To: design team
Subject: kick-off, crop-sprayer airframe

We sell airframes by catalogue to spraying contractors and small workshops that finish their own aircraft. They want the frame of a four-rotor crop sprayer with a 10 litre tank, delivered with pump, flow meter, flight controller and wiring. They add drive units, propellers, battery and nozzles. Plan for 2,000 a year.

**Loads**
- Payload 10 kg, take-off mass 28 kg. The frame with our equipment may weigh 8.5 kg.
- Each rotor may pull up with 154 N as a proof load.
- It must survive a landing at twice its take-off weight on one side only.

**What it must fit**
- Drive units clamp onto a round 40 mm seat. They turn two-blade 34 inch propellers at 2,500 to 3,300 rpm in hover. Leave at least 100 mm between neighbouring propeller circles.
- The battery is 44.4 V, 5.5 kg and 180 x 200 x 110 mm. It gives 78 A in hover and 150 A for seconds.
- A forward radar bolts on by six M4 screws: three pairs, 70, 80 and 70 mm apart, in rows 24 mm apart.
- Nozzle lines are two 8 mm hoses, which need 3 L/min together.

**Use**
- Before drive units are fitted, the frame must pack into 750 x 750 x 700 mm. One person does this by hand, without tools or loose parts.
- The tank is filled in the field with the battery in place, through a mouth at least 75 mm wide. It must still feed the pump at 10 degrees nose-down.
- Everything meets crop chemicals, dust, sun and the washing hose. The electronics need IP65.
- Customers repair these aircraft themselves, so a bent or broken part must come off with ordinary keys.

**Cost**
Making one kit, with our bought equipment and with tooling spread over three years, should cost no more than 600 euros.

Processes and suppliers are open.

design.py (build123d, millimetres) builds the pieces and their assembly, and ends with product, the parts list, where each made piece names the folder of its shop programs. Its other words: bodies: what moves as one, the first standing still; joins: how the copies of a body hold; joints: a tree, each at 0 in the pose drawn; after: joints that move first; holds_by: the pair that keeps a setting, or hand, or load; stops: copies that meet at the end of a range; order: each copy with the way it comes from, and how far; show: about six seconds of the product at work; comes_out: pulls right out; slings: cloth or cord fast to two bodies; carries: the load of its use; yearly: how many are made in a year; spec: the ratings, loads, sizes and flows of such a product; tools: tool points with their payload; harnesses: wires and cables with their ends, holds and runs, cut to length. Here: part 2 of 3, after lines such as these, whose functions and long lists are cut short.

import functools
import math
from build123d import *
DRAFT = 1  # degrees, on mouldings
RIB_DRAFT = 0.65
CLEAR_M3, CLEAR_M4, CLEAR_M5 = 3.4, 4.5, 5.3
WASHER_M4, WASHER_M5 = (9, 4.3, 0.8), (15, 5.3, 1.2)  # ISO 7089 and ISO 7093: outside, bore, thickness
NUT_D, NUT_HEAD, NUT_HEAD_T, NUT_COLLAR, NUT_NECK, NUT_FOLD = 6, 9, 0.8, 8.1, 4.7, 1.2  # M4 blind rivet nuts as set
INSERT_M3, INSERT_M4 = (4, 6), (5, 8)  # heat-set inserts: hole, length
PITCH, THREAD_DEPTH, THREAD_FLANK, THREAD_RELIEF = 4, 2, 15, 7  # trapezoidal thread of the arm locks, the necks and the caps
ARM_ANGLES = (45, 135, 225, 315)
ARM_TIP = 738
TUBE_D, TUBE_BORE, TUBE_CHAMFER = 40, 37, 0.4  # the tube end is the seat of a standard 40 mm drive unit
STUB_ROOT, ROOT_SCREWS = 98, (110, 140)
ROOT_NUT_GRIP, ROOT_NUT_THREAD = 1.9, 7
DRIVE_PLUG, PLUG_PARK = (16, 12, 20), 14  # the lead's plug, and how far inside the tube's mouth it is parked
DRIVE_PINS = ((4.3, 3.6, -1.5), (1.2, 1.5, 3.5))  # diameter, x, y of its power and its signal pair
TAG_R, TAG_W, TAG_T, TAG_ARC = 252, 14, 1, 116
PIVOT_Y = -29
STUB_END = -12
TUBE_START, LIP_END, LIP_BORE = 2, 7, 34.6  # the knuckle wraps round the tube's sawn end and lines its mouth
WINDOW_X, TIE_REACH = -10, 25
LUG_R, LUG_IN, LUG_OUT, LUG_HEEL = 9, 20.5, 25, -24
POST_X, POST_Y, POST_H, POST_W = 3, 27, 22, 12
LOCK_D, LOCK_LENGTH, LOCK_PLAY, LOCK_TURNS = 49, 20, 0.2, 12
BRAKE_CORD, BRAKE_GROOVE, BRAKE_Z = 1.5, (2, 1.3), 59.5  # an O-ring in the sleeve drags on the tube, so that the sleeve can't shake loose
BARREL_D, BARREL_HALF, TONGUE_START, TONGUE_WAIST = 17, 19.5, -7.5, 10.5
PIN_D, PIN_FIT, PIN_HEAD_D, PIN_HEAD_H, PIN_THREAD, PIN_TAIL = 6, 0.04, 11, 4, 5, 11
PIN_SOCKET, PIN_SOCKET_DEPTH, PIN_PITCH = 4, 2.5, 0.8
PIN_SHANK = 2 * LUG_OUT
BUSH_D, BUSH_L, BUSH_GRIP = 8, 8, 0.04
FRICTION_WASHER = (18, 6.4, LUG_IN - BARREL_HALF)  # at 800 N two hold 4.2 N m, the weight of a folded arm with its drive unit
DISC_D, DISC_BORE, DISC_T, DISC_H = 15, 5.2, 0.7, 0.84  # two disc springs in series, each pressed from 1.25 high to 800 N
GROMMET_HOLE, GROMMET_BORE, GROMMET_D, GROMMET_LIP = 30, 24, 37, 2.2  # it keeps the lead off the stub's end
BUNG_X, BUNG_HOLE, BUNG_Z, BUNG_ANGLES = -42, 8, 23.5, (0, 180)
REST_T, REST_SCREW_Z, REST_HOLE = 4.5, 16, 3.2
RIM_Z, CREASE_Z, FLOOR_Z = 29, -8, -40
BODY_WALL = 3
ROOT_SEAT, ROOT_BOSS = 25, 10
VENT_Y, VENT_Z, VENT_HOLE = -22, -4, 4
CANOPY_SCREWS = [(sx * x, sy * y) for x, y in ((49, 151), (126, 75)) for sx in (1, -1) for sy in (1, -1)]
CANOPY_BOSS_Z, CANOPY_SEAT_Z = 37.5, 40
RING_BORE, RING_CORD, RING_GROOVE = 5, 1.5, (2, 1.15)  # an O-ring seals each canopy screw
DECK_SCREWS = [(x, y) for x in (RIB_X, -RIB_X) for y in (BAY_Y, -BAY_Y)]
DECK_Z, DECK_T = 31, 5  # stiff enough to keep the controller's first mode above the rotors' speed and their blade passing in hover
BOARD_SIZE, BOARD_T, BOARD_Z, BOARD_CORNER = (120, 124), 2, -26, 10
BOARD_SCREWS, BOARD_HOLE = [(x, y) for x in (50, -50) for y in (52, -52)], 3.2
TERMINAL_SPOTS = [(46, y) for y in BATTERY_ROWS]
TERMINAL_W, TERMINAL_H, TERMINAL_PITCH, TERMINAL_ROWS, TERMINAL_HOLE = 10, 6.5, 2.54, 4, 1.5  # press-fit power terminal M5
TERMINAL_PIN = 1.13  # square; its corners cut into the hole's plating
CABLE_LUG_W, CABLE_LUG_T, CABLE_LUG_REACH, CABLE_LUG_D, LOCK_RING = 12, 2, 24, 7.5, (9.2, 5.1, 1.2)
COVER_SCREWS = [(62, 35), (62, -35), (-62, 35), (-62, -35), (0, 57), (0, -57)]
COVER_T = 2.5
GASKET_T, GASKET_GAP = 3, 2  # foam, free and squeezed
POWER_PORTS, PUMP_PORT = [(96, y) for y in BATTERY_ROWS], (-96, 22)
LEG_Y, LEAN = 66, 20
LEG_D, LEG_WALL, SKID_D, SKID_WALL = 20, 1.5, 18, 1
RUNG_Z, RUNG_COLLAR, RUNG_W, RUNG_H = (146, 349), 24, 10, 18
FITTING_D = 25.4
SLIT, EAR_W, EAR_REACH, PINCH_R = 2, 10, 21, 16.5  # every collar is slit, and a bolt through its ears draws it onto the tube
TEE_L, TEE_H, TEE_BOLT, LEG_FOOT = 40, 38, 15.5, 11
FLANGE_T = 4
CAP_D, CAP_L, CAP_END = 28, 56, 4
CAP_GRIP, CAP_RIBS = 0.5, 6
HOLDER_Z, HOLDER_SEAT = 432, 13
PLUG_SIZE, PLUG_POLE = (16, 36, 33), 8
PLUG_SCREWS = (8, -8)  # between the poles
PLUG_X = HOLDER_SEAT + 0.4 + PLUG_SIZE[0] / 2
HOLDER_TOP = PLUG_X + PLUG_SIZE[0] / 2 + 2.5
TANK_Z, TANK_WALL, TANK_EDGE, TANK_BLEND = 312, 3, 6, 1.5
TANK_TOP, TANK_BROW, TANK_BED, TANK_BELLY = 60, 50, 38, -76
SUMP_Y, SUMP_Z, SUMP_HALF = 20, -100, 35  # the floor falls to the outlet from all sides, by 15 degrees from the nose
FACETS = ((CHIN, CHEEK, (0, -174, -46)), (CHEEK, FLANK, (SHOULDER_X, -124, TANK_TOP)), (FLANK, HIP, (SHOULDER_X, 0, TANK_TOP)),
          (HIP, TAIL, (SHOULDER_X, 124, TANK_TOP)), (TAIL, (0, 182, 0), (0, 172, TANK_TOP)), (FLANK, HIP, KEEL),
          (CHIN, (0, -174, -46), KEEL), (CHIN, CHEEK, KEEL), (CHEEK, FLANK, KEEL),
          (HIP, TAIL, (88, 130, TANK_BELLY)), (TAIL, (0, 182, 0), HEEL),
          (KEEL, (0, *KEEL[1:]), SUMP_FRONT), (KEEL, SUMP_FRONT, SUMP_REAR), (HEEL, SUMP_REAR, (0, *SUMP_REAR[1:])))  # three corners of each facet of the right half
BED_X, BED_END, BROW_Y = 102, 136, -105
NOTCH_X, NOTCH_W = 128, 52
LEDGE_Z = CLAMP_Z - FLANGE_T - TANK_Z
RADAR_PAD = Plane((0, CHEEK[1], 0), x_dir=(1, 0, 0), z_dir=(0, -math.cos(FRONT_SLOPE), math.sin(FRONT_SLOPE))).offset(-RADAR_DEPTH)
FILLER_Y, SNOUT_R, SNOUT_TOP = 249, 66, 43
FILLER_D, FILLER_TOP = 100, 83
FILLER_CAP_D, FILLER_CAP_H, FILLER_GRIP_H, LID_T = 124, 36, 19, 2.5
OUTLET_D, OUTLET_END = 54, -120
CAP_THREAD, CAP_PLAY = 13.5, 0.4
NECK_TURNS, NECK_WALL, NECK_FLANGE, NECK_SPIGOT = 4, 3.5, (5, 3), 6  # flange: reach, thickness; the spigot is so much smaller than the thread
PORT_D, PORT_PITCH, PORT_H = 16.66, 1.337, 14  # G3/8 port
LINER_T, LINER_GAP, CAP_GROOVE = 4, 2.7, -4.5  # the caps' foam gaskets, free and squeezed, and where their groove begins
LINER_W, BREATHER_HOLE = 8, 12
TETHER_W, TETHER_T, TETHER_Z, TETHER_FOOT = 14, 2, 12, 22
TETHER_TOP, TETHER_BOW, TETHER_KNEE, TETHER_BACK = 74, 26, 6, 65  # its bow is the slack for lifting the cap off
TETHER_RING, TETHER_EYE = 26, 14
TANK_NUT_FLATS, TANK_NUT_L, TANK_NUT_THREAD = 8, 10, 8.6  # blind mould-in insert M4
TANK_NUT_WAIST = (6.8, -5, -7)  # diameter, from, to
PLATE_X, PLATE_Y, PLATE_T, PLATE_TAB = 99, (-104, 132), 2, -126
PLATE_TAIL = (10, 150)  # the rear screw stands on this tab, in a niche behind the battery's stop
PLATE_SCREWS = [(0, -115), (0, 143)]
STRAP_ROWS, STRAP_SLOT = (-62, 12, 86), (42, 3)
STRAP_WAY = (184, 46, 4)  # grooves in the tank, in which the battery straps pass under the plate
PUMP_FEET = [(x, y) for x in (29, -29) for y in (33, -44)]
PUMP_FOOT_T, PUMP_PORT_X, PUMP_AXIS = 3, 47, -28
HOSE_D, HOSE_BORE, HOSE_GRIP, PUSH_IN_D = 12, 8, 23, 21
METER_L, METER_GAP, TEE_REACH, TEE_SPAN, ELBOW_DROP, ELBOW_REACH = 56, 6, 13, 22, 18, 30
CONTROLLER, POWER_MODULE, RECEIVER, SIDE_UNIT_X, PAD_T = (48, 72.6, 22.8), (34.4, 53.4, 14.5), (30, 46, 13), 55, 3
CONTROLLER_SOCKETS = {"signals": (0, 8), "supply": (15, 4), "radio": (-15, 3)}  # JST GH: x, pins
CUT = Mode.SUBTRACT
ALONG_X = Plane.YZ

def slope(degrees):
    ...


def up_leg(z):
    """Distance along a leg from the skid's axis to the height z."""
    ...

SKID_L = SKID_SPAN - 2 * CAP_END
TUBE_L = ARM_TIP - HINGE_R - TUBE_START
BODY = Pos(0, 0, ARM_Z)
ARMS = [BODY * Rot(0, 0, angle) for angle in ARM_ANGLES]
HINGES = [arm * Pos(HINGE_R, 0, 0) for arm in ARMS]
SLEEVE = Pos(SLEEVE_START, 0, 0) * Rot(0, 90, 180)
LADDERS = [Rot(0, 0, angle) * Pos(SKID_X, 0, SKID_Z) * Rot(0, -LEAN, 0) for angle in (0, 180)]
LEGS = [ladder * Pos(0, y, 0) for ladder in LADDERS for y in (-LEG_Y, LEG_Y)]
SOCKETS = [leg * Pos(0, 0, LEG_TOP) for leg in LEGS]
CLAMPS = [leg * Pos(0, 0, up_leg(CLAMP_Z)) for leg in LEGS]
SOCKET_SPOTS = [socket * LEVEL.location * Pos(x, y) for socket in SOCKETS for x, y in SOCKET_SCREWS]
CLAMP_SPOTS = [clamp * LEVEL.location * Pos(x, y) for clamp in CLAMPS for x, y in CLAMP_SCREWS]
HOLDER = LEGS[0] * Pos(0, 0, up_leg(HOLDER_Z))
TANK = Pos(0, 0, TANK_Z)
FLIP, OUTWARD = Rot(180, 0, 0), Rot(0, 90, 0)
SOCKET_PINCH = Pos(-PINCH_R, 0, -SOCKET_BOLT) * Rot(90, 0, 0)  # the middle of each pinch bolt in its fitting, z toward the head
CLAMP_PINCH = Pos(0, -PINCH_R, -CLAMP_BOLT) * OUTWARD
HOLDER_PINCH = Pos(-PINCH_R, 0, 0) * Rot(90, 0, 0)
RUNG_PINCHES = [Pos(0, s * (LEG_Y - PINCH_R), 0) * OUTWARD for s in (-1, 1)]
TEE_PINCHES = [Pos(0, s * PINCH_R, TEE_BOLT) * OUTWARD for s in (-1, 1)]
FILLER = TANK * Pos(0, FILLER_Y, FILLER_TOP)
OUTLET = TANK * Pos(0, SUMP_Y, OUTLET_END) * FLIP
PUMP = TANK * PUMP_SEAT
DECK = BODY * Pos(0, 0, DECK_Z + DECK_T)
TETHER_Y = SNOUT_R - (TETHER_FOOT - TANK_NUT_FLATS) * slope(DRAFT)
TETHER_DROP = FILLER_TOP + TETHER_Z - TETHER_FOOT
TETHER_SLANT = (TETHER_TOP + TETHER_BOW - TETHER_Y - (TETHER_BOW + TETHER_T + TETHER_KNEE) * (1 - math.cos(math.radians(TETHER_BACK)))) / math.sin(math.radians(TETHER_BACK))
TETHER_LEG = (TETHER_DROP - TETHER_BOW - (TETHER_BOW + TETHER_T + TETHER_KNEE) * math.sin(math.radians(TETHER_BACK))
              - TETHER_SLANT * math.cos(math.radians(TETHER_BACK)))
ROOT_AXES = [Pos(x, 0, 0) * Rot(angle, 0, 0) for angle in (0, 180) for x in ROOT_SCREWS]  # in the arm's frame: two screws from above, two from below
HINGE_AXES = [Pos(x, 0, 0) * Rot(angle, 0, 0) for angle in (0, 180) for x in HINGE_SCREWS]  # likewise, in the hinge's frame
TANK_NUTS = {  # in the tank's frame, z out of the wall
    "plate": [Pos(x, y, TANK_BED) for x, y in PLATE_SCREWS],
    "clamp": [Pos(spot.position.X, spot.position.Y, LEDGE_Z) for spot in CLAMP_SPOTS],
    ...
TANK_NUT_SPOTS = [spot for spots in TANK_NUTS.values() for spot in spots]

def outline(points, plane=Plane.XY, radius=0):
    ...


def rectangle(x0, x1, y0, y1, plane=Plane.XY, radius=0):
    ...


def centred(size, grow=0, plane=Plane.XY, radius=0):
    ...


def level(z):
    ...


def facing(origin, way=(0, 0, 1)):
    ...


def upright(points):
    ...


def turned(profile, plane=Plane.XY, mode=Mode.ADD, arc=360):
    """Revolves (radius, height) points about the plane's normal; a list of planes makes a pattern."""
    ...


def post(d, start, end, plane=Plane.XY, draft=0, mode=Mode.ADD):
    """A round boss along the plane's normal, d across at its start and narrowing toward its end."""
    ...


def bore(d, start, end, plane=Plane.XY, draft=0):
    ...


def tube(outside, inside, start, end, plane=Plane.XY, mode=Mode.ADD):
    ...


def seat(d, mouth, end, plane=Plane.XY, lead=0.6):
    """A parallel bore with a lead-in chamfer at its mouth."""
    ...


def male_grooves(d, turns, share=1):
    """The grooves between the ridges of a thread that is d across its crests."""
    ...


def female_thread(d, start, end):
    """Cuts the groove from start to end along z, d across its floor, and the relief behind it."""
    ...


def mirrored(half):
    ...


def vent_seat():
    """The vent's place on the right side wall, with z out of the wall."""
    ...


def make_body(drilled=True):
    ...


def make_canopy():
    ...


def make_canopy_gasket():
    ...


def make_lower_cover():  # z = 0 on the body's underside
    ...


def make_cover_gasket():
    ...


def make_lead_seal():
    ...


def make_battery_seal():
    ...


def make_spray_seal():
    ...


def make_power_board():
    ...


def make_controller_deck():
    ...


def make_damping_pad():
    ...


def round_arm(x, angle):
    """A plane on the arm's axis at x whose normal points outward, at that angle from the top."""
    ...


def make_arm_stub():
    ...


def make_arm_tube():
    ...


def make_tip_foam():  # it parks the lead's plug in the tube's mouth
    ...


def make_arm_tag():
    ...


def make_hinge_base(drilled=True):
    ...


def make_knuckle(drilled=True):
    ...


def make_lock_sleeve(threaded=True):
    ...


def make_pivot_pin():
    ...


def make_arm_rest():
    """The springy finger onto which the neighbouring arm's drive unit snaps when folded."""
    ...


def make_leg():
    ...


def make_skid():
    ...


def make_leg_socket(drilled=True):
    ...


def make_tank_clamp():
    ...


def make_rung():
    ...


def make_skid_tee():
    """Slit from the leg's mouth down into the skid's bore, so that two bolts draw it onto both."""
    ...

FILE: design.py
def make_skid_cap():  # z = 0 at the skid's end
    radius, inside, mouth = CAP_D / 2, (SKID_D - CAP_GRIP) / 2, CAP_END - CAP_L
    with BuildPart() as cap:
        turned([(0, CAP_END), (radius, CAP_END), (radius, -26), (11, mouth), (0, mouth)])
        fillet(cap.edges().filter_by(GeomType.CIRCLE).sort_by(Axis.Z)[-1], 4)
        with Locations((0, 0, -7), (0, 0, -22)):
            Torus(radius + 0.3, 1.5, mode=CUT)
        seat(2 * inside, mouth, 0, lead=1)
        turned([(inside + 0.2, -36), (inside - 0.3, -30), (inside - 0.3, 1), (inside + 0.2, 1)], [Plane(spot) for spot in PolarLocations(0, CAP_RIBS, 15)], arc=10)
    return cap.part


def make_plug_holder():
    high = PLUG_SIZE[2] / 2 + 0.3
    with BuildPart() as holder:
        extrude(rectangle(LEG_D / 2 + 0.3, HOLDER_TOP + 1, -high - 3, high + 3, Plane.XZ, 1), 14, both=True, taper=DRAFT)
        split(bisect_by=ALONG_X.offset(HOLDER_TOP), keep=Keep.BOTTOM)
        post(FITTING_D, -RUNG_COLLAR / 2, RUNG_COLLAR / 2)
        extrude(rectangle(-EAR_REACH, 0, -RUNG_H / 2, RUNG_H / 2, Plane.XZ, 4), EAR_W / 2, both=True, taper=DRAFT)
        seat(LEG_D, RUNG_COLLAR / 2, -RUNG_COLLAR / 2)
        extrude(centred((SLIT, 2 * RUNG_COLLAR), 0, ALONG_X.offset(-EAR_REACH)), EAR_REACH, taper=RIB_DRAFT, mode=CUT)
        for s in (1, -1):
            loft([rectangle(HOLDER_SEAT + 0.2 - grow, PLUG_X + PLUG_SIZE[0] / 2 + grow, -high - grow, high + grow, Plane.XZ.offset(s * y))
                  for y, grow in ((0, 0), (15, 0.15))], ruled=True, mode=CUT)
        bore(CLEAR_M3, -EAR_W, EAR_W, Plane(HOLDER_PINCH))
        bore(CLEAR_M3, PLUG_X, HOLDER_TOP, [facing((0, y, 0), (1, 0, 0)) for y in PLUG_SCREWS])
    return holder.part


# Tank

@functools.cache
def tank_kernel():
    """The faceted hull, drawn in by the radius of its edges."""
    with BuildPart() as kernel:
        extrude(centred((400, 500), 0, level(SUMP_Z + TANK_EDGE)), TANK_TOP - SUMP_Z - 2 * TANK_EDGE)
        for facet in FACETS:
            for side in (1, -1):
                a, b, c = (Vector(side * x, y, z) for x, y, z in facet)
                out = (b - a).cross(c - a).normalized()
                out *= math.copysign(1, out.dot(a))
                if side > 0 or abs(out.X) > 1e-6:
                    split(bisect_by=facing(a - out * TANK_EDGE, out), keep=Keep.BOTTOM)
    return kernel.part


def recess(corners, floor, inset, flare, radius=2):
    """A hollow in the tank that opens upward from its floor, with round corners; its back lies inset further in."""
    with BuildPart() as hollow:
        for height in (radius, 50):
            with BuildSketch(floor.offset(height)):
                Polygon(*corners, align=None)
                offset(amount=(height - radius) * slope(flare) - radius, kind=Kind.INTERSECTION)
        loft(ruled=True)
        offset(amount=radius + inset)
    return hollow.part


def tank_snout(inset):
    """The spout that carries the filler behind the body."""
    rows = ((TANK_BELLY + 8 + inset, 46, 1.05), (0, SNOUT_R, 1), (SNOUT_TOP - inset, SNOUT_R - SNOUT_TOP * slope(DRAFT), 1))
    half = [(r - inset * lean + (inset * 0.29 if z < 0 else 0), z) for z, r, lean in rows]
    with BuildPart() as snout:
        with BuildSketch(Plane.XZ.offset(-FILLER_Y)) as section:
            Polygon((0, half[0][1]), *half, (0, half[-1][1]), align=None)
            fillet(section.vertices().filter_by(lambda v: v.X > 1 and v.Y > 1), TANK_EDGE - inset)
            fillet(section.vertices().filter_by(lambda v: v.X > 1 and v.Y < 1), 30 - inset)
        extrude(section.sketch, FILLER_Y - 150)
        revolve(section.sketch, Axis((0, FILLER_Y, 0), (0, 0, 1)), 90)
        mirror(about=Plane.YZ)
    return snout.part


@functools.cache
def tank_skin(inset):
    """The closed tank as a solid, drawn in by inset."""
    with BuildPart() as skin:
        add(tank_kernel())
        offset(amount=TANK_EDGE - inset)
        add(tank_snout(inset))
        fillet(skin.edges(Select.NEW), TANK_BLEND + inset)
        add(recess(mirrored([(BED_X, -220), (BED_X, BED_END)]), level(TANK_BED), inset, 6), mode=CUT)  # battery bed
        add(recess(mirrored([(PLATE_TAIL[0] + 5, y) for y in (BED_END - 20, PLATE_TAIL[1] + 3)]), level(TANK_BED), inset, 6), mode=CUT)
        for y in STRAP_ROWS:
            add(recess(mirrored([(STRAP_WAY[0] / 2, y + s * STRAP_WAY[1] / 2) for s in (-1, 1)]), level(TANK_BED - STRAP_WAY[2]), inset, 10), mode=CUT)
        add(recess(mirrored([(200, -230), (200, BROW_Y)]), level(TANK_BROW), inset, 15), mode=CUT)  # lower brows
        add(recess(mirrored([(58, -210), (52, PLATE_TAB - 6)]), level(TANK_BED - 5), inset, 20), mode=CUT)  # finger room at the plate's tab
        add(recess(mirrored([(55, -80), (44, 23)]), RADAR_PAD, inset, 15), mode=CUT)
        add(recess(mirrored([(13, 0), (13, 60)]), RADAR_PAD.offset(0.5), inset, 15), mode=CUT)  # way for the radar's cable
        for x in (1, -1):
            for y in (LEG_Y, -LEG_Y):
                corners = [(x * NOTCH_X, y - NOTCH_W / 2), (x * 190, y - NOTCH_W / 2), (x * 190, y + NOTCH_W / 2), (x * NOTCH_X, y + NOTCH_W / 2)]
                add(recess(corners, level(LEDGE_Z), inset, 3), mode=CUT)
    return skin.part


def tank_nut_body():
    """A blind insert from outside: its hexagon keeps it from turning, and its waist from pulling out"""
    with BuildPart() as nut:
        extrude(hexagon(TANK_NUT_FLATS, 0), -TANK_NUT_L)
        tube(2 * TANK_NUT_FLATS, *TANK_NUT_WAIST, mode=CUT)
    return nut.part


def tank_outside():
    """What the mould and the inserts on its pins leave free."""
    with BuildPart() as outside:
        add(tank_skin(0))
        with Locations(*TANK_NUT_SPOTS):
            add(tank_nut_body(), mode=CUT)
    return outside.part


def tank_room():
    """The liquid's room; the wall closes over each insert"""
    radius, tip = TANK_NUT_FLATS / 2 + TANK_WALL, -TANK_NUT_L - TANK_WALL
    with BuildPart() as boss:
        turned([(0, 0), (radius + 1.7, 0), (radius + 1.7, 0.5 - TANK_WALL), (radius + 0.5, -0.7 - TANK_WALL), (radius + 0.3, tip), (0, tip)])
        fillet(boss.edges().sort_by(Axis.Z)[0], TANK_WALL)
    with BuildPart() as room:
        add(tank_skin(TANK_WALL))
        with Locations(*TANK_NUT_SPOTS):
            add(boss.part, mode=CUT)
    return room.part


def make_tank():
    with BuildPart() as tank:
        add(tank_outside())
        add(tank_room(), mode=CUT)
        bore(FILLER_D - NECK_SPIGOT, SNOUT_TOP, SNOUT_TOP - TANK_WALL - 1, facing((0, FILLER_Y, 0)))
        bore(OUTLET_D - NECK_SPIGOT, SUMP_Z, SUMP_Z + TANK_WALL + 1, facing((0, SUMP_Y, 0)))
    return tank.part


def neck(d, height):  # z = 0 on its rim; spin-welded on, as the tank's two-part mould can't free a thread
    root, spigot, (reach, thick) = d / 2 - THREAD_DEPTH, (d - NECK_SPIGOT) / 2, NECK_FLANGE
    foot, inside = -height - TANK_WALL, root - NECK_WALL
    with BuildPart() as ridges:  # relieved at the parting
        turned([(root - 0.5, -0.5), (d / 2, -THREAD_DEPTH - 0.5), (d / 2, THREAD_DEPTH - NECK_TURNS * PITCH), (root - 0.5, -NECK_TURNS * PITCH)])
        for turn in male_grooves(d, range(-NECK_TURNS - 1, 1)):
            add(turn.moved(Rot(0, 0, 180)), mode=CUT)
        extrude(outline(mirrored([(root - 3, -d), (root + 0.3, 0), (root - 3, d)])), -height, mode=Mode.INTERSECT)
    with BuildPart() as ring:
        turned([(inside, 0), (inside - foot * slope(RIB_DRAFT), foot), (spigot - 0.5, foot), (spigot, foot + 0.5), (spigot, -height), (d / 2 + reach, -height),
                (d / 2 + reach, thick - height - 1), (root + 1, thick - height), (root, thick - height + 1), (root, 0)])
        add(ridges.part)
    return ring.part


def make_filler_neck():
    return neck(FILLER_D, FILLER_TOP - SNOUT_TOP)


def make_outlet_neck():
    return neck(OUTLET_D, SUMP_Z - OUTLET_END)


def grip_outline(z, inset):
    """The filler cap's scalloped rim."""
    with BuildSketch(level(z)) as grip:
        Circle(FILLER_CAP_D / 2 - inset)
        with PolarLocations(FILLER_CAP_D / 2 + 47.5, 12, 15):
            Circle(50 + inset, mode=CUT)
    return grip.sketch


def make_filler_cap(threaded=True):  # z = 0 on the neck's rim
    top, root = LINER_GAP + LID_T, FILLER_D / 2 + CAP_PLAY
    with BuildPart() as cap:
        loft([grip_outline(-FILLER_GRIP_H, 0), grip_outline(top, 0.5)], ruled=True)
        loft([grip_outline(-FILLER_GRIP_H, 2), grip_outline(LINER_GAP, 2.5)], ruled=True, mode=CUT)
        post(FILLER_D + 6.5, LINER_GAP, -FILLER_CAP_H, draft=RIB_DRAFT)
        turned([(0, LINER_GAP), (root - THREAD_DEPTH - 0.1, LINER_GAP), (root - THREAD_DEPTH + 0.1, -CAP_THREAD), (root + 0.2, -CAP_THREAD - 1),
                (root + 0.5, -FILLER_CAP_H), (0, -FILLER_CAP_H)], mode=CUT)
        turned([(28, top), (31, top), (30.4, top + 2), (28.6, top + 2)])
        for angle in ARM_ANGLES:  # four pairs of finger ribs
            for y in (4, -4):
                loft([rectangle(x0, x1, y - half, y + half, level(z).rotated((0, 0, angle)))
                      for z, x0, x1, half in ((top, 33, 57, 1.1), (top + 6, 38, 53, 0.8))], ruled=True)
        Hole(BREATHER_HOLE / 2)
        if threaded:
            female_thread(2 * root, -CAP_THREAD - 1, CAP_GROOVE)
    return cap.part


def make_outlet_cap(threaded=True):  # z = 0 on the neck's rim
    top, mouth, root = LINER_GAP + LID_T, -CAP_THREAD - 1, OUTLET_D / 2 + CAP_PLAY
    with BuildPart() as cap:
        post(OUTLET_D + 6, mouth, top, draft=DRAFT)
        for k in range(8):
            extrude(rectangle(OUTLET_D / 2 + 1, OUTLET_D / 2 + 6, -1.4, 1.4, level(mouth).rotated((0, 0, 45 * k))), CAP_THREAD + top, taper=DRAFT)
        post(PORT_D + 6, top, PORT_H, draft=DRAFT)
        turned([(0, LINER_GAP), (root - THREAD_DEPTH - 0.1, LINER_GAP), (root - THREAD_DEPTH + 0.1, -CAP_THREAD), (root + 0.2, mouth), (0, mouth)], mode=CUT)
        if threaded:
            female_thread(2 * root, mouth, CAP_GROOVE)
        post(PORT_D + 5.5, LINER_GAP, 0, draft=DRAFT)  # seat of the strainer
        if threaded:
            Hole(PORT_D / 2)
        else:
            bore(PORT_D - 1.7, PORT_H, -1, draft=DRAFT)
    return cap.part


def flat_gasket(d):  # it lies behind the cap's thread
    with BuildPart() as gasket:
        tube(d, d - 2 * LINER_W, 0, LINER_T)
    return gasket.part


def make_filler_gasket():
    return flat_gasket(FILLER_D)


def make_outlet_gasket():
    return flat_gasket(OUTLET_D)


def make_tether():  # z = 0 under the eye
    knee = TETHER_LEG - TETHER_DROP
    bow, back = Axis((0, TETHER_TOP, -TETHER_BOW), (-1, 0, 0)), Axis((0, TETHER_Y + TETHER_T + TETHER_KNEE, knee), (-1, 0, 0))
    upper = rectangle(-TETHER_W / 2, TETHER_W / 2, 0, TETHER_T, Plane.XZ.offset(-TETHER_TOP))
    lower = rectangle(-TETHER_W / 2, TETHER_W / 2, TETHER_Y, TETHER_Y + TETHER_T, level(knee))
    with BuildPart() as tether:
        with BuildSketch():
            add(rectangle(-TETHER_W / 2, TETHER_W / 2, 0, TETHER_TOP))
            Circle(TETHER_RING / 2)
            Circle(TETHER_EYE / 2, mode=CUT)
        extrude(amount=TETHER_T)
        revolve(upper, bow, 90 + TETHER_BACK)
        extrude(upper.rotate(bow, 90 + TETHER_BACK), -TETHER_SLANT)
        revolve(lower, back, TETHER_BACK)
        with BuildSketch(Plane.XZ.offset(-TETHER_Y)):
            add(rectangle(-TETHER_W / 2, TETHER_W / 2, -TETHER_DROP, knee))
            with Locations((0, -TETHER_DROP)):
                Circle(TETHER_W / 2)
                Circle(CLEAR_M4 / 2, mode=CUT)
        extrude(amount=-TETHER_T)
    return tether.part


def make_battery_plate():
    front, rear = PLATE_Y
    with BuildPart() as plate:
        with BuildSketch():
            add(outline(mirrored([(22, PLATE_TAB), (36, front), (PLATE_X, front), (PLATE_X, rear)]), radius=8))
            add(rectangle(-PLATE_TAIL[0], PLATE_TAIL[0], rear - 20, PLATE_TAIL[1], radius=6))
            fillet(vertices().filter_by(lambda v: abs(v.Y - rear) < 0.1 and abs(v.X) < PLATE_TAIL[0] + 1), 3)
            for s in (1, -1):
                with Locations(*[(s * 39, -65 + 20 * k) for k in range(8)]):
                    SlotOverall(66, 6, rotation=45 * s, mode=CUT)
                with Locations(*[(s * x, y) for x in (76, 86) for y in STRAP_ROWS]):
                    SlotOverall(*STRAP_SLOT, rotation=90, mode=CUT)
                with Locations((s * 49, 122)):
                    SlotOverall(*STRAP_SLOT, mode=CUT)
            with Locations(*[(0, y) for y in STRAP_ROWS]):
                SlotOverall(*STRAP_SLOT, rotation=90, mode=CUT)
            with Locations(*PLATE_SCREWS):
                Circle(CLEAR_M4 / 2, mode=CUT)
        extrude(amount=PLATE_T)
    return plate.part


# Bought parts

def hexagon(flats, z):
    with BuildSketch(level(z)) as sketch:
        RegularPolygon(flats / 2, 6, major_radius=False)
    return sketch.sketch


def make_button_screw(d, length):  # ISO 7380
    with BuildPart() as screw:
        with BuildSketch(Plane.XZ):
            with BuildLine():
                Polyline((0.4 * d, 0.55 * d), (0, 0.55 * d), (0, -length), (0.4 * d, -length), (d / 2, 0.12 * d - length), (d / 2, 0), (0.95 * d, 0), (0.95 * d, 0.08 * d))
                RadiusArc((0.95 * d, 0.08 * d), (0.4 * d, 0.55 * d), -1.1 * d)
            make_face()
        revolve(axis=Axis.Z)
        extrude(hexagon({3: 2, 4: 2.5, 5: 3}[d], 0.55 * d), -0.35 * d, mode=CUT)
    return screw.part


def make_tapping_screw(d=2.9, length=13):
    with BuildPart() as screw:
        turned([(0, -length), (0.3, -length), (d / 2, 2.3 - length), (d / 2, 0), (2.75, 0), (2.75, 1.4), (1.8, 2.4), (0, 2.4)])
        for size in ((3, 0.7), (0.7, 3)):
            extrude(centred(size, 0, level(2.4)), -1.3, mode=CUT)
    return screw.part


def make_locknut(d):  # ISO 10511
    flats, steel, height = {3: (5.5, 2.4, 4), 4: (7, 3.2, 5), 5: (8, 4.7, 6.2)}[d]
    with BuildPart() as nut:
        extrude(hexagon(flats, 0), steel)
        post(0.94 * flats, steel, height, draft=14)
        Hole(d / 2)
    return nut.part


def make_ring(outside, inside, end, start=0):
    with BuildPart() as ring:
        tube(outside, inside, start, end)
    return ring.part


def make_o_ring(mean, cord):
    with BuildPart() as ring:
        Torus(mean / 2, cord / 2)
    return ring.part


def make_disc_spring():
    with BuildPart() as spring:
        turned([(DISC_D / 2, 0), (DISC_D / 2, DISC_T), (DISC_BORE / 2, DISC_H), (DISC_BORE / 2, DISC_H - DISC_T)])
    return spring.part


def make_root_nut():  # z = 0 under its head; as set, its knurl left out
    radius, fold = NUT_D / 2, -ROOT_NUT_GRIP - NUT_FOLD
    floor = fold - ROOT_NUT_THREAD
    with BuildPart() as nut:
        turned([(0, NUT_HEAD_T), (NUT_HEAD / 2, NUT_HEAD_T), (NUT_HEAD / 2, 0), (radius, 0), (radius, -ROOT_NUT_GRIP), (NUT_COLLAR / 2, -ROOT_NUT_GRIP),
                (NUT_COLLAR / 2, fold), (radius, fold), (radius, floor - 1), (0, floor - 1)])
        bore(NUT_NECK, NUT_HEAD_T, fold)
        bore(4, fold, floor)
    return nut.part


def make_tank_nut():
    with BuildPart() as nut:
        add(tank_nut_body())
        bore(4, 0, -TANK_NUT_THREAD)
    return nut.part


def make_bush():
    radius = (BUSH_D + BUSH_GRIP) / 2
    with BuildPart() as bush:
        turned([(PIN_D / 2, 0), (radius, 0), (radius, 0.5 - BUSH_L), (radius - 0.3, -BUSH_L), (PIN_D / 2, -BUSH_L)])
    return bush.part


def make_grommet():  # z = 0 on the wall's outboard face
    wall = STUB_END - WINDOW_X
    with BuildPart() as grommet:
        tube(GROMMET_D, GROMMET_BORE, wall - GROMMET_LIP, GROMMET_LIP)
        fillet(grommet.edges().filter_by(GeomType.CIRCLE), 0.9)
        tube(GROMMET_D + 1, GROMMET_HOLE, wall, 0, mode=CUT)
    return grommet.part


def make_vent():  # z = 0 on the wall; its membrane is left out
    radius = VENT_HOLE / 2
    with BuildPart() as vent:
        turned([(0, 1.2), (radius + 0.8, 1.2), (radius + 1.3, 0), (radius, 0), (radius, -BODY_WALL - 0.1), (radius + 0.3, -BODY_WALL - 0.1),
                (radius - 0.4, -BODY_WALL - 2.5), (radius - 0.8, -BODY_WALL - 2.5), (radius - 0.8, 0), (0, 0)])
    return vent.part


def make_drive_plug():  # z = 0 at its back
    with BuildPart() as plug:
        extrude(centred(DRIVE_PLUG, radius=3.5), DRIVE_PLUG[2])
        for d, x, y in DRIVE_PINS:
            bore(d, DRIVE_PLUG[2], DRIVE_PLUG[2] - 8, upright([(x, y), (-x, y)]))
    return plug.part


def make_bung():
    radius, back = BUNG_HOLE / 2 + 0.2, TUBE_BORE / 2 - BUNG_Z - 0.5
    with BuildPart() as bung:
        turned([(0, 2), (5.5, 2), (6.5, 1.2), (6.5, 0), (radius, 0), (radius, back), (radius + 0.5, back), (radius - 1, back - 2), (0, back - 2)])
    return bung.part


def make_breather():  # z = 0 on the cap's top
    neck = TETHER_Z - LINER_GAP - LID_T
    head, stem, waist = neck + TETHER_T + 0.2, BREATHER_HOLE / 2, TETHER_EYE / 2 - 0.2
    with BuildPart() as breather:
        turned([(stem - 1.4, 0), (stem - 1.4, -8), (stem - 0.6, -8), (stem + 0.3, -LID_T - 0.1), (stem, -LID_T - 0.1), (stem, 0), (15, 0), (14, neck),
                (waist, neck), (waist, head), (waist + 2.5, head), (waist, head + 2), (1, head + 2), (1, 0)])
    return breather.part


def make_strainer():  # G3/8; its mesh is left out
    with BuildPart() as strainer:
        turned([(6, 5.5), (PORT_D / 2, 5.5), (PORT_D / 2, 0), (13, 0), (12, -32), (0, -32), (0, -30.5), (10.5, -30.5), (11, -2), (6, -2)])
        with Locations((0, 0, -16)), PolarLocations(11.5, 8):
            Box(5, 6, 24, mode=CUT)
    return strainer.part


def make_elbow():  # G3/8 to 12 mm push-in
    outlet, foot = facing((0, 0, ELBOW_DROP), (-1, 0, 0)), -8
    with BuildPart() as elbow:
        post(PORT_D, foot, 6)
        extrude(hexagon(20, 0), 6)
        post(PUSH_IN_D - 1, 6, ELBOW_DROP)
        post(PUSH_IN_D, -PUSH_IN_D / 2, ELBOW_REACH, outlet)
        bore(8.4, foot, ELBOW_DROP + 5)
        bore(HOSE_BORE, 0, ELBOW_REACH, outlet)
        bore(HOSE_D, ELBOW_REACH - HOSE_GRIP, ELBOW_REACH, outlet)
    return elbow.part


def make_pump():  # z = 0 under the tank
    ports, motor = facing((0, 0, PUMP_AXIS), (1, 0, 0)), facing((0, 0, PUMP_AXIS), (0, -1, 0))
    with BuildPart() as pump:
        extrude(rectangle(-23.5, 23.5, -40, 22, level(-1), 6), -51)
        extrude(rectangle(-21, 21, 20, 38, level(-2), 4), -46)
        post(42, 38, 85, motor)
        for k in range(9):
            post(46, 50 + 4 * k, 52 + 4 * k, motor)
        post(PUSH_IN_D, -PUMP_PORT_X, PUMP_PORT_X, ports)
        extrude(rectangle(20, 33, -70, -52, level(-18), 2), -20)  # cable box
        post(7, -44, -53.5, upright([(x, y) for x in (19, -19) for y in (17, -9, -35)]))  # bosses of the cover's screws
        extrude(rectangle(-13, 13, -30, 14, level(-52), 8), -1.5)
        with BuildSketch():
            with Locations(*[(x * 0.8, y) for x, y in PUMP_FEET]):
                SlotOverall(23, 11)
        extrude(amount=-PUMP_FOOT_T)
        for x, y in PUMP_FEET:
            bore(CLEAR_M4, 0, -PUMP_FOOT_T, facing((x, y, 0)))
        bore(HOSE_BORE, -PUMP_PORT_X, PUMP_PORT_X, ports)
        for s in (1, -1):
            bore(HOSE_D, s * PUMP_PORT_X, s * (PUMP_PORT_X - HOSE_GRIP), ports)
    return pump.part


def make_flow_meter():  # x = 0 at its outlet
    with BuildPart() as meter:
        post(PUSH_IN_D, -METER_L, 0, ALONG_X)
        post(30, -13, 13, facing((-METER_L / 2, 0, 0)))
        bore(HOSE_BORE, -METER_L, 0, ALONG_X)
        for x in (-METER_L, -HOSE_GRIP):
            bore(HOSE_D, x, x + HOSE_GRIP, ALONG_X)
    return meter.part


def make_hose_tee():  # 12 mm stem toward -x, two 8 mm push-in branches
    branches = facing((TEE_REACH, 0, 0), (0, 1, 0))
    with BuildPart() as tee:
        post(HOSE_D, -HOSE_GRIP, TEE_REACH, ALONG_X)
        post(15, -TEE_SPAN, TEE_SPAN, branches)
        bore(7.5, -HOSE_GRIP, TEE_REACH, ALONG_X)
        bore(8, -TEE_SPAN, TEE_SPAN, branches)
    return tee.part

def make_battery_plug():  # its mouth points to -y
    with BuildPart() as plug:
        Box(*PLUG_SIZE)
        fillet(plug.edges().filter_by(Axis.Y), 4)
        bore(9, PLUG_SIZE[1] / 2, 5, [facing((0, 0, z), (0, -1, 0)) for z in (PLUG_POLE, -PLUG_POLE)])
        bore(3, PLUG_SIZE[0] / 2, 1, [facing((0, y, 0), (1, 0, 0)) for y in PLUG_SCREWS])
    return plug.part


def make_terminal():  # z = 0 on the board
    with BuildPart() as terminal:
        extrude(centred((TERMINAL_W, TERMINAL_W)), TERMINAL_H)
        with BuildSketch():
            with GridLocations(TERMINAL_PITCH, TERMINAL_PITCH, TERMINAL_ROWS, TERMINAL_ROWS):
                Rectangle(TERMINAL_PIN, TERMINAL_PIN)
        extrude(amount=-2.5)
        bore(5, TERMINAL_H, 0.5)
    return terminal.part


def make_cable_lug():  # the wire leaves toward +x
    barrel = facing((0, 0, CABLE_LUG_D / 2), (1, 0, 0))
    with BuildPart() as lug:
        extrude(rectangle(-CABLE_LUG_W / 2, CABLE_LUG_REACH - 10, -CABLE_LUG_W / 2, CABLE_LUG_W / 2, radius=5), CABLE_LUG_T)
        Hole(CLEAR_M5 / 2)
        turned([(0, 8), (2.4, 8), (CABLE_LUG_D / 2, CABLE_LUG_REACH - 9), (CABLE_LUG_D / 2, CABLE_LUG_REACH), (0, CABLE_LUG_REACH)], barrel)
        bore(5.5, CABLE_LUG_REACH, CABLE_LUG_REACH - 11, barrel)
    return lug.part


def make_avionics(size, sockets):
    """A cased unit with JST GH sockets (x, pins) in its front end."""
    with BuildPart() as unit:
        extrude(centred(size, radius=3), size[2])
        chamfer(unit.edges().group_by(Axis.Z)[-1], 1)
        for x, pins in sockets:
            with Locations((x, -size[1] / 2, size[2] / 2)):
                Box(1.25 * pins + 1.6, 7, 4.6, mode=CUT)
    return unit.part


# Places of the fasteners

PIVOTS = [hinge * Pos(0, PIVOT_Y, 0) for hinge in HINGES]
HINGE_SEATS = [hinge * axis * Pos(0, 0, BUNG_Z) for hinge in HINGES for axis in HINGE_AXES]
RUNGS = [ladder * Pos(0, 0, up_leg(z)) for z in RUNG_Z for ladder in LADDERS]
CROSS_BOLTS = [*[rung * pinch for rung in RUNGS for pinch in RUNG_PINCHES], *[leg * pinch for leg in LEGS for pinch in TEE_PINCHES], HOLDER * HOLDER_PINCH]
PINCH_BOLTS = [*[socket * SOCKET_PINCH for socket in SOCKETS], *[clamp * CLAMP_PINCH for clamp in CLAMPS]]
ROOT_SEATS = [arm * axis * Pos(0, 0, ROOT_SEAT) for arm in ARMS for axis in ROOT_AXES]
SPRING_SEATS = [pivot * FLIP * Pos(0, 0, LUG_OUT + WASHER_M5[2] + DISC_H) for pivot in PIVOTS]
DRIVE_PLUGS = [arm * ALONG_X.offset(ARM_TIP - PLUG_PARK - DRIVE_PLUG[2]).location for arm in ARMS]
TERMINALS = [BODY * Pos(x, y, BOARD_Z + BOARD_T) for x, y in TERMINAL_SPOTS]
CABLE_LUGS = [terminal * Pos(0, 0, TERMINAL_H) for terminal in TERMINALS]
TETHER_SEAT = TANK * TANK_NUTS["tether"][0] * Pos(0, 0, TETHER_T)
PLUG = HOLDER * Pos(PLUG_X, 0, 0)
ELBOW = OUTLET * Pos(0, 0, PORT_H)
METER = PUMP * Pos(PUMP_PORT_X + METER_GAP, 0, PUMP_AXIS) * Rot(0, 0, 180)
HOSE_TEE = PUMP * Pos(-PUMP_PORT_X, 0, PUMP_AXIS) * Rot(0, 0, 180)

if __name__ == "__main__":
    stub, arm_tube, base, knuckle, sleeve = make_arm_stub(), make_arm_tube(), make_hinge_base(), make_knuckle(), make_lock_sleeve()
    pin, rest, tag, bush, bung = make_pivot_pin(), make_arm_rest(), make_arm_tag(), make_bush(), make_bung()
    grommet, friction_washer = make_grommet(), make_ring(*FRICTION_WASHER)
    drive_plug, tip_foam, brake_ring = make_drive_plug(), make_tip_foam(), make_o_ring(TUBE_D + BRAKE_GROOVE[1], BRAKE_CORD)
    leg, skid, socket, clamp = make_leg(), make_skid(), make_leg_socket(), make_tank_clamp()
    rung, tee, skid_cap = make_rung(), make_skid_tee(), make_skid_cap()
    tank_nut, root_nut = make_tank_nut(), make_root_nut()
    m3x8, m3x10, m3x16 = (make_button_screw(3, length) for length in (8, 10, 16))
    m4x10, m4x12, m4x14, m4x16 = (make_button_screw(4, length) for length in (10, 12, 14, 16))
    m5x8, tapping, nut_m3, nut_m4, nut_m5 = make_button_screw(5, 8), make_tapping_screw(), make_locknut(3), make_locknut(4), make_locknut(5)
    insert_m3, insert_m4 = make_ring(INSERT_M3[0], 3, 0, -INSERT_M3[1]), make_ring(INSERT_M4[0], 4, 0, -INSERT_M4[1])
    washer_m4, washer_m5, lock_ring, disc = make_ring(*WASHER_M4), make_ring(*WASHER_M5), make_ring(*LOCK_RING), make_disc_spring()
    seal, battery_seal, terminal, lug = make_lead_seal(), make_battery_seal(), make_terminal(), make_cable_lug()
    o_ring = make_o_ring(RING_BORE + RING_CORD, RING_CORD)
    assembly = Compound(children=[
        BODY * make_body(),  # Body-1
        BODY * vent_seat().location * make_vent(),  # Vent-1
        BODY * make_canopy(),  # Canopy-1
        BODY * Pos(0, 0, RIM_Z) * make_canopy_gasket(),  # Canopy gasket-1
        BODY * Pos(0, 0, FLOOR_Z) * make_lower_cover(),  # Lower cover-1
        BODY * Pos(0, 0, FLOOR_Z - GASKET_T) * make_cover_gasket(),  # Cover gasket-1
        BODY * Pos(0, 0, BOARD_Z) * make_power_board(),  # Power board-1
        *[place * terminal for place in TERMINALS],  # Battery terminal
        *[place * lug for place in CABLE_LUGS],  # Cable lug
        *[place * Pos(0, 0, CABLE_LUG_T) * lock_ring for place in CABLE_LUGS],  # Lock washer
        *[place * Pos(0, 0, CABLE_LUG_T + LOCK_RING[2]) * m5x8 for place in CABLE_LUGS],  # Terminal screw
        BODY * Pos(0, 0, DECK_Z) * make_controller_deck(),  # Controller deck-1
        DECK * make_damping_pad(),  # Damping pad-1
        DECK * Pos(0, 0, PAD_T) * make_avionics(CONTROLLER, CONTROLLER_SOCKETS.values()),  # Flight controller-1
        DECK * Pos(SIDE_UNIT_X, 0, 0) * make_avionics(POWER_MODULE, []),  # Power module-1
        DECK * Pos(-SIDE_UNIT_X, 0, 0) * make_avionics(RECEIVER, [(0, 3)]),  # Receiver-1
        *[BODY * Pos(x, y, CANOPY_BOSS_Z) * insert_m3 for x, y in CANOPY_SCREWS],  # Insert M3
        *[BODY * Pos(x, y, DECK_Z) * insert_m3 for x, y in DECK_SCREWS],  # Insert M3
        *[BODY * Pos(x, y, BOARD_Z) * insert_m3 for x, y in BOARD_SCREWS],  # Insert M3
        *[BODY * Pos(x, y, FLOOR_Z) * FLIP * insert_m3 for x, y in COVER_SCREWS],  # Insert M3
        *[spot * FLIP * insert_m4 for spot in SOCKET_SPOTS],  # Insert M4
        *[BODY * Pos(x, y, CANOPY_SEAT_Z) * m3x8 for x, y in CANOPY_SCREWS],  # Canopy screw
        *[BODY * Pos(x, y, CANOPY_BOSS_Z + RING_GROOVE[1] / 2) * o_ring for x, y in CANOPY_SCREWS],  # Canopy O-ring
        *[DECK * Pos(x, y) * m3x10 for x, y in DECK_SCREWS],  # Deck screw
        *[BODY * Pos(x, y, BOARD_Z + BOARD_T) * m3x8 for x, y in BOARD_SCREWS],  # Board screw
        *[BODY * Pos(x, y, FLOOR_Z - GASKET_GAP - COVER_T) * FLIP * m3x10 for x, y in COVER_SCREWS],  # Cover screw
        *[arm * Pos(STUB_ROOT - BODY_WALL, 0, 0) * OUTWARD * FLIP * seal for arm in ARMS],  # Lead seal
        BODY * Pos(*PUMP_PORT, FLOOR_Z) * FLIP * make_spray_seal(),  # Spray seal-1
        *[BODY * Pos(x, y, FLOOR_Z) * FLIP * battery_seal for x, y in POWER_PORTS],  # Battery seal
        *[arm * Pos(STUB_ROOT, 0, 0) * stub for arm in ARMS],  # Arm stub
        *[arm * axis * Pos(0, 0, TUBE_D / 2) * root_nut for arm in ARMS for axis in ROOT_AXES],  # Root nut
        *[place * washer_m4 for place in ROOT_SEATS],  # Root washer
        *[place * Pos(0, 0, WASHER_M4[2]) * m4x14 for place in ROOT_SEATS],  # Root screw
        *[arm * Pos(TAG_R, 0, 0) * tag for arm in ARMS],  # Arm tag
        *[hinge * base for hinge in HINGES],  # Hinge base
        *[hinge * axis * Pos(0, 0, TUBE_D / 2) * root_nut for hinge in HINGES for axis in HINGE_AXES],  # Hinge nut
        *[place * m4x12 for place in HINGE_SEATS],  # Hinge screw
        *[hinge * round_arm(BUNG_X, angle).offset(BUNG_Z).location * bung for hinge in HINGES for angle in BUNG_ANGLES],  # Bung
        *[hinge * Pos(WINDOW_X, 0, 0) * OUTWARD * grommet for hinge in HINGES],  # Hinge grommet
        *[hinge * Pos(POST_X, 0, 0) * rest for hinge in HINGES],  # Arm rest
        *[hinge * Pos(POST_X, POST_Y + REST_T, s * REST_SCREW_Z) * Rot(-90, 0, 0) * tapping for hinge in HINGES for s in (1, -1)],  # Rest screw
        *[hinge * knuckle for hinge in HINGES],  # Knuckle
        *[hinge * Pos(TUBE_START, 0, 0) * arm_tube for hinge in HINGES],  # Arm tube
        *[hinge * SLEEVE * sleeve for hinge in HINGES],  # Lock sleeve
        *[hinge * SLEEVE * Pos(0, 0, BRAKE_Z) * brake_ring for hinge in HINGES],  # Sleeve O-ring
        *[place * drive_plug for place in DRIVE_PLUGS],  # Drive plug
        *[place * Pos(0, 0, 2) * tip_foam for place in DRIVE_PLUGS],  # Tip foam
        *[pivot * Rot(angle, 0, 0) * Pos(0, 0, BARREL_HALF) * bush for pivot in PIVOTS for angle in (0, 180)],  # Pivot bush
        *[pivot * Rot(angle, 0, 0) * Pos(0, 0, BARREL_HALF) * friction_washer for pivot in PIVOTS for angle in (0, 180)],  # Friction washer
        *[pivot * Pos(0, 0, LUG_OUT) * pin for pivot in PIVOTS],  # Pivot pin
        *[pivot * FLIP * Pos(0, 0, LUG_OUT) * washer_m5 for pivot in PIVOTS],  # Pivot washer
        *[place * Rot(angle, 0, 0) * disc for place in SPRING_SEATS for angle in (180, 0)],  # Pivot spring
        *[place * Pos(0, 0, DISC_H) * nut_m5 for place in SPRING_SEATS],  # Pivot nut
        *[place * socket for place in SOCKETS],  # Leg socket
        *[spot * FLIP * Pos(0, 0, FLANGE_T) * m4x10 for spot in SOCKET_SPOTS],  # Socket screw
        *[place * Pos(0, 0, LEG_FOOT) * leg for place in LEGS],  # Leg
        *[place * rung for place in RUNGS],  # Rung
        *[place * clamp for place in CLAMPS],  # Tank clamp
        *[place * tee for place in LEGS],  # Skid tee
        *[ladder * skid for ladder in LADDERS],  # Skid
        *[ladder * Rot(angle, 0, 0) * Pos(0, 0, SKID_L / 2) * skid_cap for ladder in LADDERS for angle in (90, -90)],  # Skid cap
        *[place * Pos(0, 0, EAR_W / 2) * m3x16 for place in CROSS_BOLTS],  # Cross bolt
        *[place * FLIP * Pos(0, 0, EAR_W / 2) * nut_m3 for place in CROSS_BOLTS],  # Cross nut
        *[place * Pos(0, 0, EAR_W / 2) * m4x16 for place in PINCH_BOLTS],  # Pinch bolt
        *[place * FLIP * Pos(0, 0, EAR_W / 2) * nut_m4 for place in PINCH_BOLTS],  # Pinch nut
        HOLDER * make_plug_holder(),  # Plug holder-1
        PLUG * make_battery_plug(),  # Battery plug-1
        *[HOLDER * Pos(HOLDER_TOP, y, 0) * OUTWARD * m3x8 for y in PLUG_SCREWS],  # Plug screw
        TANK * make_tank(),  # Tank-1
        *[TANK * spot * tank_nut for spot in TANK_NUT_SPOTS],  # Tank nut
        FILLER * make_filler_neck(),  # Filler neck-1
        OUTLET * make_outlet_neck(),  # Outlet neck-1
        TANK * Pos(0, 0, TANK_BED) * make_battery_plate(),  # Battery plate-1
        *[TANK * spot * Pos(0, 0, PLATE_T) * m4x10 for spot in TANK_NUTS["plate"]],  # Plate screw
        *[spot * washer_m4 for spot in CLAMP_SPOTS],  # Clamp washer
        *[spot * Pos(0, 0, WASHER_M4[2]) * m4x12 for spot in CLAMP_SPOTS],  # Clamp screw
        FILLER * make_filler_cap(),  # Filler cap-1
        FILLER * Pos(0, 0, LINER_GAP - LINER_T) * make_filler_gasket(),  # Filler gasket-1
        FILLER * Pos(0, 0, LINER_GAP + LID_T) * make_breather(),  # Breather-1
        FILLER * Pos(0, 0, TETHER_Z) * make_tether(),  # Tether-1
        TETHER_SEAT * washer_m4,  # Tether washer-1
        TETHER_SEAT * Pos(0, 0, WASHER_M4[2]) * m4x10,  # Tether screw-1
        OUTLET * make_outlet_cap(),  # Outlet cap-1
        OUTLET * Pos(0, 0, LINER_GAP - LINER_T) * make_outlet_gasket(),  # Outlet gasket-1
        OUTLET * make_strainer(),  # Strainer-1
        ELBOW * make_elbow(),  # Outlet elbow-1
        PUMP * make_pump(),  # Pump-1
        *[TANK * spot * Pos(0, 0, PUMP_FOOT_T) * m4x10 for spot in TANK_NUTS["pump"]],  # Pump screw
        METER * OUTWARD * make_ring(HOSE_D, HOSE_BORE, METER_GAP + HOSE_GRIP, -HOSE_GRIP),  # Pump hose-1
        METER * make_flow_meter(),  # Flow meter-1
        HOSE_TEE * make_hose_tee(),  # Hose tee-1
    ])


# The product

def at(frame, x=0, y=0, z=0):
    return [round(v, 3) for v in (frame * Pos(x, y, z)).position]


def way(frame, x=0, y=0, z=0):
    return [round(v, 6) for v in (frame * Pos(x, y, z)).position - frame.position]


def copies(name, count, first=1):
    return [f"{name}-{first + k}" for k in range(count)]


def made(name, material, finish, **more):
    return {name: {"folder": name.lower().replace(" ", "_"), "material": material, "finish": finish, **more}}


def bought(name, what, finish, **more):
    return {name: {"bought": what, "finish": finish, **more}}


def thread(male, d, pitch, start, end):
    return {"male": male, "d": d, "pitch": pitch, "from": list(start), "to": list(end)}


def rivet_thread(grip, length):
    return thread(False, 4, 0.7, (0, 0, -grip - NUT_FOLD), (0, 0, -grip - NUT_FOLD - length))


def put(names, source, travel):
    return {"put": [names] if isinstance(names, str) else names, "from": source, "travel": travel}


UP, DOWN = [0, 0, 1], [0, 0, -1]
NYLON, BLACK, YELLOW = "PA6-GF30", "#242426 plastic", "#fcd23c plastic"
TUBING, SHEET, LAMINATE = "aluminium 6061-T6", "aluminium 5052-H32", "phenolic laminate"
SPONGE = ("foam", "black foam")  # closed-cell EPDM sponge
TANK_PLASTIC = ("HDPE", "#f0f0f0 plastic")  # a UV-stabilised grade
ANODISED, SCREWS = "#2c2c2e anodised", "blackened steel"
UNLOCKED = 360 * LOCK_TURNS
CAP_OFF = 360 * FILLER_CAP_H / PITCH  # until its skirt clears the neck
NUMBERED_HINGES = list(enumerate(HINGES, 1))

pieces = {
    **made("Body", NYLON, BLACK),
    **made("Canopy", "ASA", YELLOW),
    **made("Canopy gasket", *SPONGE),
    **made("Lower cover", "ASA", BLACK),
    **made("Cover gasket", *SPONGE),
    **made("Lead seal", "rubber NBR", "black rubber"),
    **made("Battery seal", "rubber NBR", "black rubber"),
    **made("Spray seal", "rubber NBR", "black rubber"),
    **made("Power board", "FR4", "black"),
    **made("Controller deck", LAMINATE, BLACK),
    **made("Damping pad", "foam", "dark grey foam"),
    **made("Arm stub", TUBING, ANODISED),
    **made("Arm tube", TUBING, ANODISED),
    **made("Tip foam", *SPONGE),
    **made("Arm tag", "ASA", YELLOW),
    **made("Hinge base", NYLON, BLACK),
    **made("Knuckle", NYLON, BLACK),
    **made("Lock sleeve", NYLON, BLACK),
    **made("Pivot pin", "stainless steel 304", "stainless steel", threads=[thread(True, PIN_THREAD, PIN_PITCH, (0, 0, -PIN_SHANK - 1), (0, 0, -PIN_SHANK - PIN_TAIL))]),
    **made("Arm rest", "PA6", BLACK),
    **made("Leg socket", NYLON, BLACK),
    **made("Leg", TUBING, ANODISED),
    **made("Rung", NYLON, BLACK),
    **made("Tank clamp", NYLON, BLACK),
    **made("Skid tee", NYLON, BLACK),
    **made("Skid", TUBING, ANODISED),
    **made("Skid cap", "rubber EPDM", "black rubber"),
    **made("Plug holder", NYLON, BLACK),
    **made("Tank", *TANK_PLASTIC),
    **made("Filler neck", *TANK_PLASTIC),
    **made("Outlet neck", *TANK_PLASTIC),
    **made("Battery plate", SHEET, ANODISED),
    **made("Filler cap", "PP", BLACK),
    **made("Filler gasket", *SPONGE),
    **made("Tether", "rubber EPDM", "black rubber"),
    **made("Outlet cap", "PP", BLACK, threads=[thread(False, PORT_D, PORT_PITCH, (0, 0, PORT_H), (0, 0, 0))]),
    **made("Outlet gasket", *SPONGE),
    **bought("Flight controller", "flight controller K++ 5 V 5 W", ANODISED, material="aluminium", grams=87),
    **bought("Power module", "power module for 6S to 18S, 20 to 100 V in, 5 V 3 A out", ANODISED, material="aluminium", grams=41),
    **bought("Receiver", "radio receiver 2.4 GHz 5 V 0.5 W, with built-in aerial", "black plastic", material="ABS", grams=16),
    **bought("Battery plug", "two-pole anti-spark battery plug 500 V 150 A, with two M3 brass inserts", "black plastic", material="PA6", grams=30,
             threads=[thread(False, 3, 0.5, (PLUG_SIZE[0] / 2, y, 0), (1, y, 0)) for y in PLUG_SCREWS]),
    **bought("Battery terminal", "press-fit board screw terminal M5, 16 pins, 160 A", "tin", material="brass", grams=4.8,
             threads=[thread(False, 5, 0.8, (0, 0, TERMINAL_H), (0, 0, 0.5))]),
    **bought("Cable lug", "tubular cable lug 16 mm2, M5", "tin", material="copper, tinned", grams=4.9),
    **bought("Lock washer", "spring lock washer M5, DIN 127 B, 5.1 x 9.2 x 1.2", "stainless steel", material="stainless spring steel 301", grams=0.4),
    **bought("Pump", "brushless diaphragm pump 44 V 60 W, 5 L/min, with driver", "#1f5c8c plastic", material="PP", grams=390),
    **bought("Flow meter", "turbine flow meter 5 V 0.05 W, 12 mm push-in", "black plastic", material="acetal (POM)", grams=25),
    **bought("Pump hose", "PU hose 12 x 8, cut to 52", "black plastic", material="TPU", grams=3.9),
    **bought("Hose tee", "push-in reducing tee, 12 mm stem, 2 x 8 mm", "black plastic", material="acetal (POM)", grams=10),
    **bought("Outlet elbow", "acetal push-in elbow G3/8 x 12 mm, swivelling, with sealed thread", "black plastic", material="acetal (POM)", grams=20,
             threads=[thread(True, PORT_D, PORT_PITCH, (0, 0, 0), (0, 0, -8))]),
    **bought("Strainer", "suction strainer G3/8, 26 x 32, 50 mesh", "blue plastic", material="PP", grams=4,
             threads=[thread(True, PORT_D, PORT_PITCH, (0, 0, 0), (0, 0, 5.5))]),
    **bought("Breather", "tank breather valve for a 12 mm hole", "black plastic", material="PP", grams=6),
    **bought("Bung", "rubber bung for an 8 mm hole", "black rubber", material="rubber", grams=0.7),
    **bought("Hinge grommet", "rubber grommet for a 30 mm hole, 30 x 24, 2 mm panel", "black rubber", material="rubber", grams=4.2),
    **bought("Vent", "snap-in membrane vent IP67 for a 4 mm hole", "black plastic", material="PA6", grams=0.1),
    **bought("Drive plug", "cable socket XT60 with two signal contacts, 500 V 30 A, 60 A peak", "black plastic", material="PA6", grams=5),
    **bought("Pivot bush", "plain bush 6 x 8 x 8, plastic", "dark grey plastic", material="filled pa6 with solid lubricant", grams=0.25),
    **bought("Friction washer", "friction washer 6.4 x 18 x 1, resin-bonded lining, friction 0.4", "black plastic", material="phenolic laminate", grams=0.4),
    **bought("Hinge nut", "closed-end blind rivet nut M4, knurled, flat head", "stainless steel", material="stainless steel 316", grams=1.9, set=True,
             threads=[rivet_thread(ROOT_NUT_GRIP, ROOT_NUT_THREAD)]),
    **bought("Tank nut", "blind hexagon mould-in insert M4 x 10 for rotational moulding", "stainless steel", material="stainless steel 316", grams=4.5,
             threads=[thread(False, 4, 0.7, (0, 0, 0), (0, 0, -TANK_NUT_THREAD))]),
    **bought("Root nut", "closed-end blind rivet nut M4, knurled, flat head", "stainless steel", material="stainless steel 316", grams=1.9, set=True,
             threads=[rivet_thread(ROOT_NUT_GRIP, ROOT_NUT_THREAD)]),
    **bought("Root washer", "bonded sealing washer M4, 4.3 x 9 x 0.8, nitrile lip", "stainless steel", material="stainless steel 304", grams=0.3),
    **bought("Pivot washer", "large washer ISO 7093 M5, 5.3 x 15 x 1.2", SCREWS, material="stainless steel 304", grams=1.5),
    **bought("Pivot spring", "disc spring 15 x 5.2 x 0.7, 1.25 high, 800 N", "stainless steel", material="stainless spring steel 301", grams=0.85),
    **bought("Sleeve O-ring", "ORING 40x1.5", "black rubber", material="rubber EPDM"),
    **bought("Canopy O-ring", "ORING 5x1.5", "black rubber", material="rubber EPDM"),
    **bought("Insert M3", "INSERT M3x6", "brass"),
    **bought("Insert M4", "INSERT M4x8", "brass"),
    # Each screw that goes into an insert or a rivet nut carries a nylon locking patch, which its standard's name leaves out
    **{name: {"bought": what, "finish": SCREWS, "material": "stainless steel 304"} for name, what in {
        "Canopy screw": "ISO7380 M3x8", "Deck screw": "ISO7380 M3x10", "Board screw": "ISO7380 M3x8", "Cover screw": "ISO7380 M3x10",
        "Plug screw": "ISO7380 M3x8", "Cross bolt": "ISO7380 M3x16", "Cross nut": "ISO10511 M3", "Pinch bolt": "ISO7380 M4x16", "Pinch nut": "ISO10511 M4",
        "Root screw": "ISO7380 M4x14", "Hinge screw": "ISO7380 M4x12", "Socket screw": "ISO7380 M4x10", "Plate screw": "ISO7380 M4x10", "Pump screw": "ISO7380 M4x10",
        "Tether screw": "ISO7380 M4x10", "Tether washer": "ISO7089 M4", "Clamp screw": "ISO7380 M4x12", "Clamp washer": "ISO7089 M4",
        "Rest screw": "TAPPING 2.9x13", "Terminal screw": "ISO7380 M5x8", "Pivot nut": "ISO7040 M5"}.items()},
}


def arm_steps(k, hinge):
    out, side = way(hinge, x=1), way(hinge, y=1)
    return [
        {"group": f"inner arm {k}", "steps": [
            {"put": [f"Arm stub-{k}"]},
            put(copies("Root nut", 2, 4 * k - 3) + copies("Hinge nut", 2, 4 * k - 3), UP, 15),
            put(copies("Root nut", 2, 4 * k - 1) + copies("Hinge nut", 2, 4 * k - 1), DOWN, 15),
            put(f"Hinge base-{k}", out, 70),
            put(copies("Hinge screw", 2, 4 * k - 3), UP, 15),
            put(copies("Hinge screw", 2, 4 * k - 1), DOWN, 15),
            put([f"Bung-{2 * k - 1}", f"Arm tag-{k}"], UP, 15),
            put(f"Bung-{2 * k}", DOWN, 15),
            put(f"Hinge grommet-{k}", out, 75),
            put(f"Arm rest-{k}", side, 15),
            put(copies("Rest screw", 2, 2 * k - 1), side, 20)]},
        put(f"@inner arm {k}", out, 80),
        *[put(copies(name, 2, first), source, 35) for first, source in ((4 * k - 3, UP), (4 * k - 1, DOWN)) for name in ("Root washer", "Root screw")],
        {"group": f"outer arm {k}", "steps": [
            {"put": [f"Arm tube-{k}"]},
            put(f"Knuckle-{k}", way(hinge, x=-1), 80),  # it is moulded onto the tube, not pushed on
            *[put(f"{name}-{n}", source, 15) for n, source in ((2 * k - 1, UP), (2 * k, DOWN)) for name in ("Pivot bush", "Friction washer")]]},
        put(f"@outer arm {k}", out, 70),
        put(f"Pivot pin-{k}", UP, 70),
        put(f"Pivot washer-{k}", DOWN, 15),
        *[put(name, DOWN, 15) for name in copies("Pivot spring", 2, 2 * k - 1)],
        put(f"Pivot nut-{k}", DOWN, 15),
        {"group": f"sleeve {k}", "steps": [{"put": [f"Lock sleeve-{k}"]}, put(f"Sleeve O-ring-{k}", out, 10)]},
        {**put(f"@sleeve {k}", out, TUBE_L), "lead": PITCH, "at": at(hinge)},
    ]


def bolt_up(kind, places, count, first):
    return [put(f"{kind} {part}-{n}", way(places[n - 1], z=side), travel) for n in range(first, first + count) for part, side, travel in (("bolt", 1, 20), ("nut", -1, 7))]


def ladder_steps(k, ladder):
    down, first = way(ladder, z=-1), 2 * k - 1
    return [
        put(copies("Leg socket", 2, first), DOWN, 20), put(copies("Socket screw", 8, 8 * k - 7), DOWN, 15),
        put(copies("Leg", 2, first), down, 40), *bolt_up("Pinch", PINCH_BOLTS, 2, first),
        *([put("Plug holder-1", down, 470), *bolt_up("Cross", CROSS_BOLTS, 1, len(CROSS_BOLTS))] if k == 1 else []),
        put(f"Rung-{2 + k}", down, 380), *bolt_up("Cross", CROSS_BOLTS, 2, 4 + first),
        put(copies("Tank clamp", 2, first), down, 360), *bolt_up("Pinch", PINCH_BOLTS, 2, 4 + first),
        put(f"Rung-{k}", down, 160), *bolt_up("Cross", CROSS_BOLTS, 2, first),
        put(copies("Skid tee", 2, first), down, 40), put(f"Skid-{k}", way(ladder, y=1), 350), *bolt_up("Cross", CROSS_BOLTS, 4, 4 * k + 5),
        put(f"Skid cap-{first}", way(ladder, y=-1), 70), put(f"Skid cap-{first + 1}", way(ladder, y=1), 70),
    ]
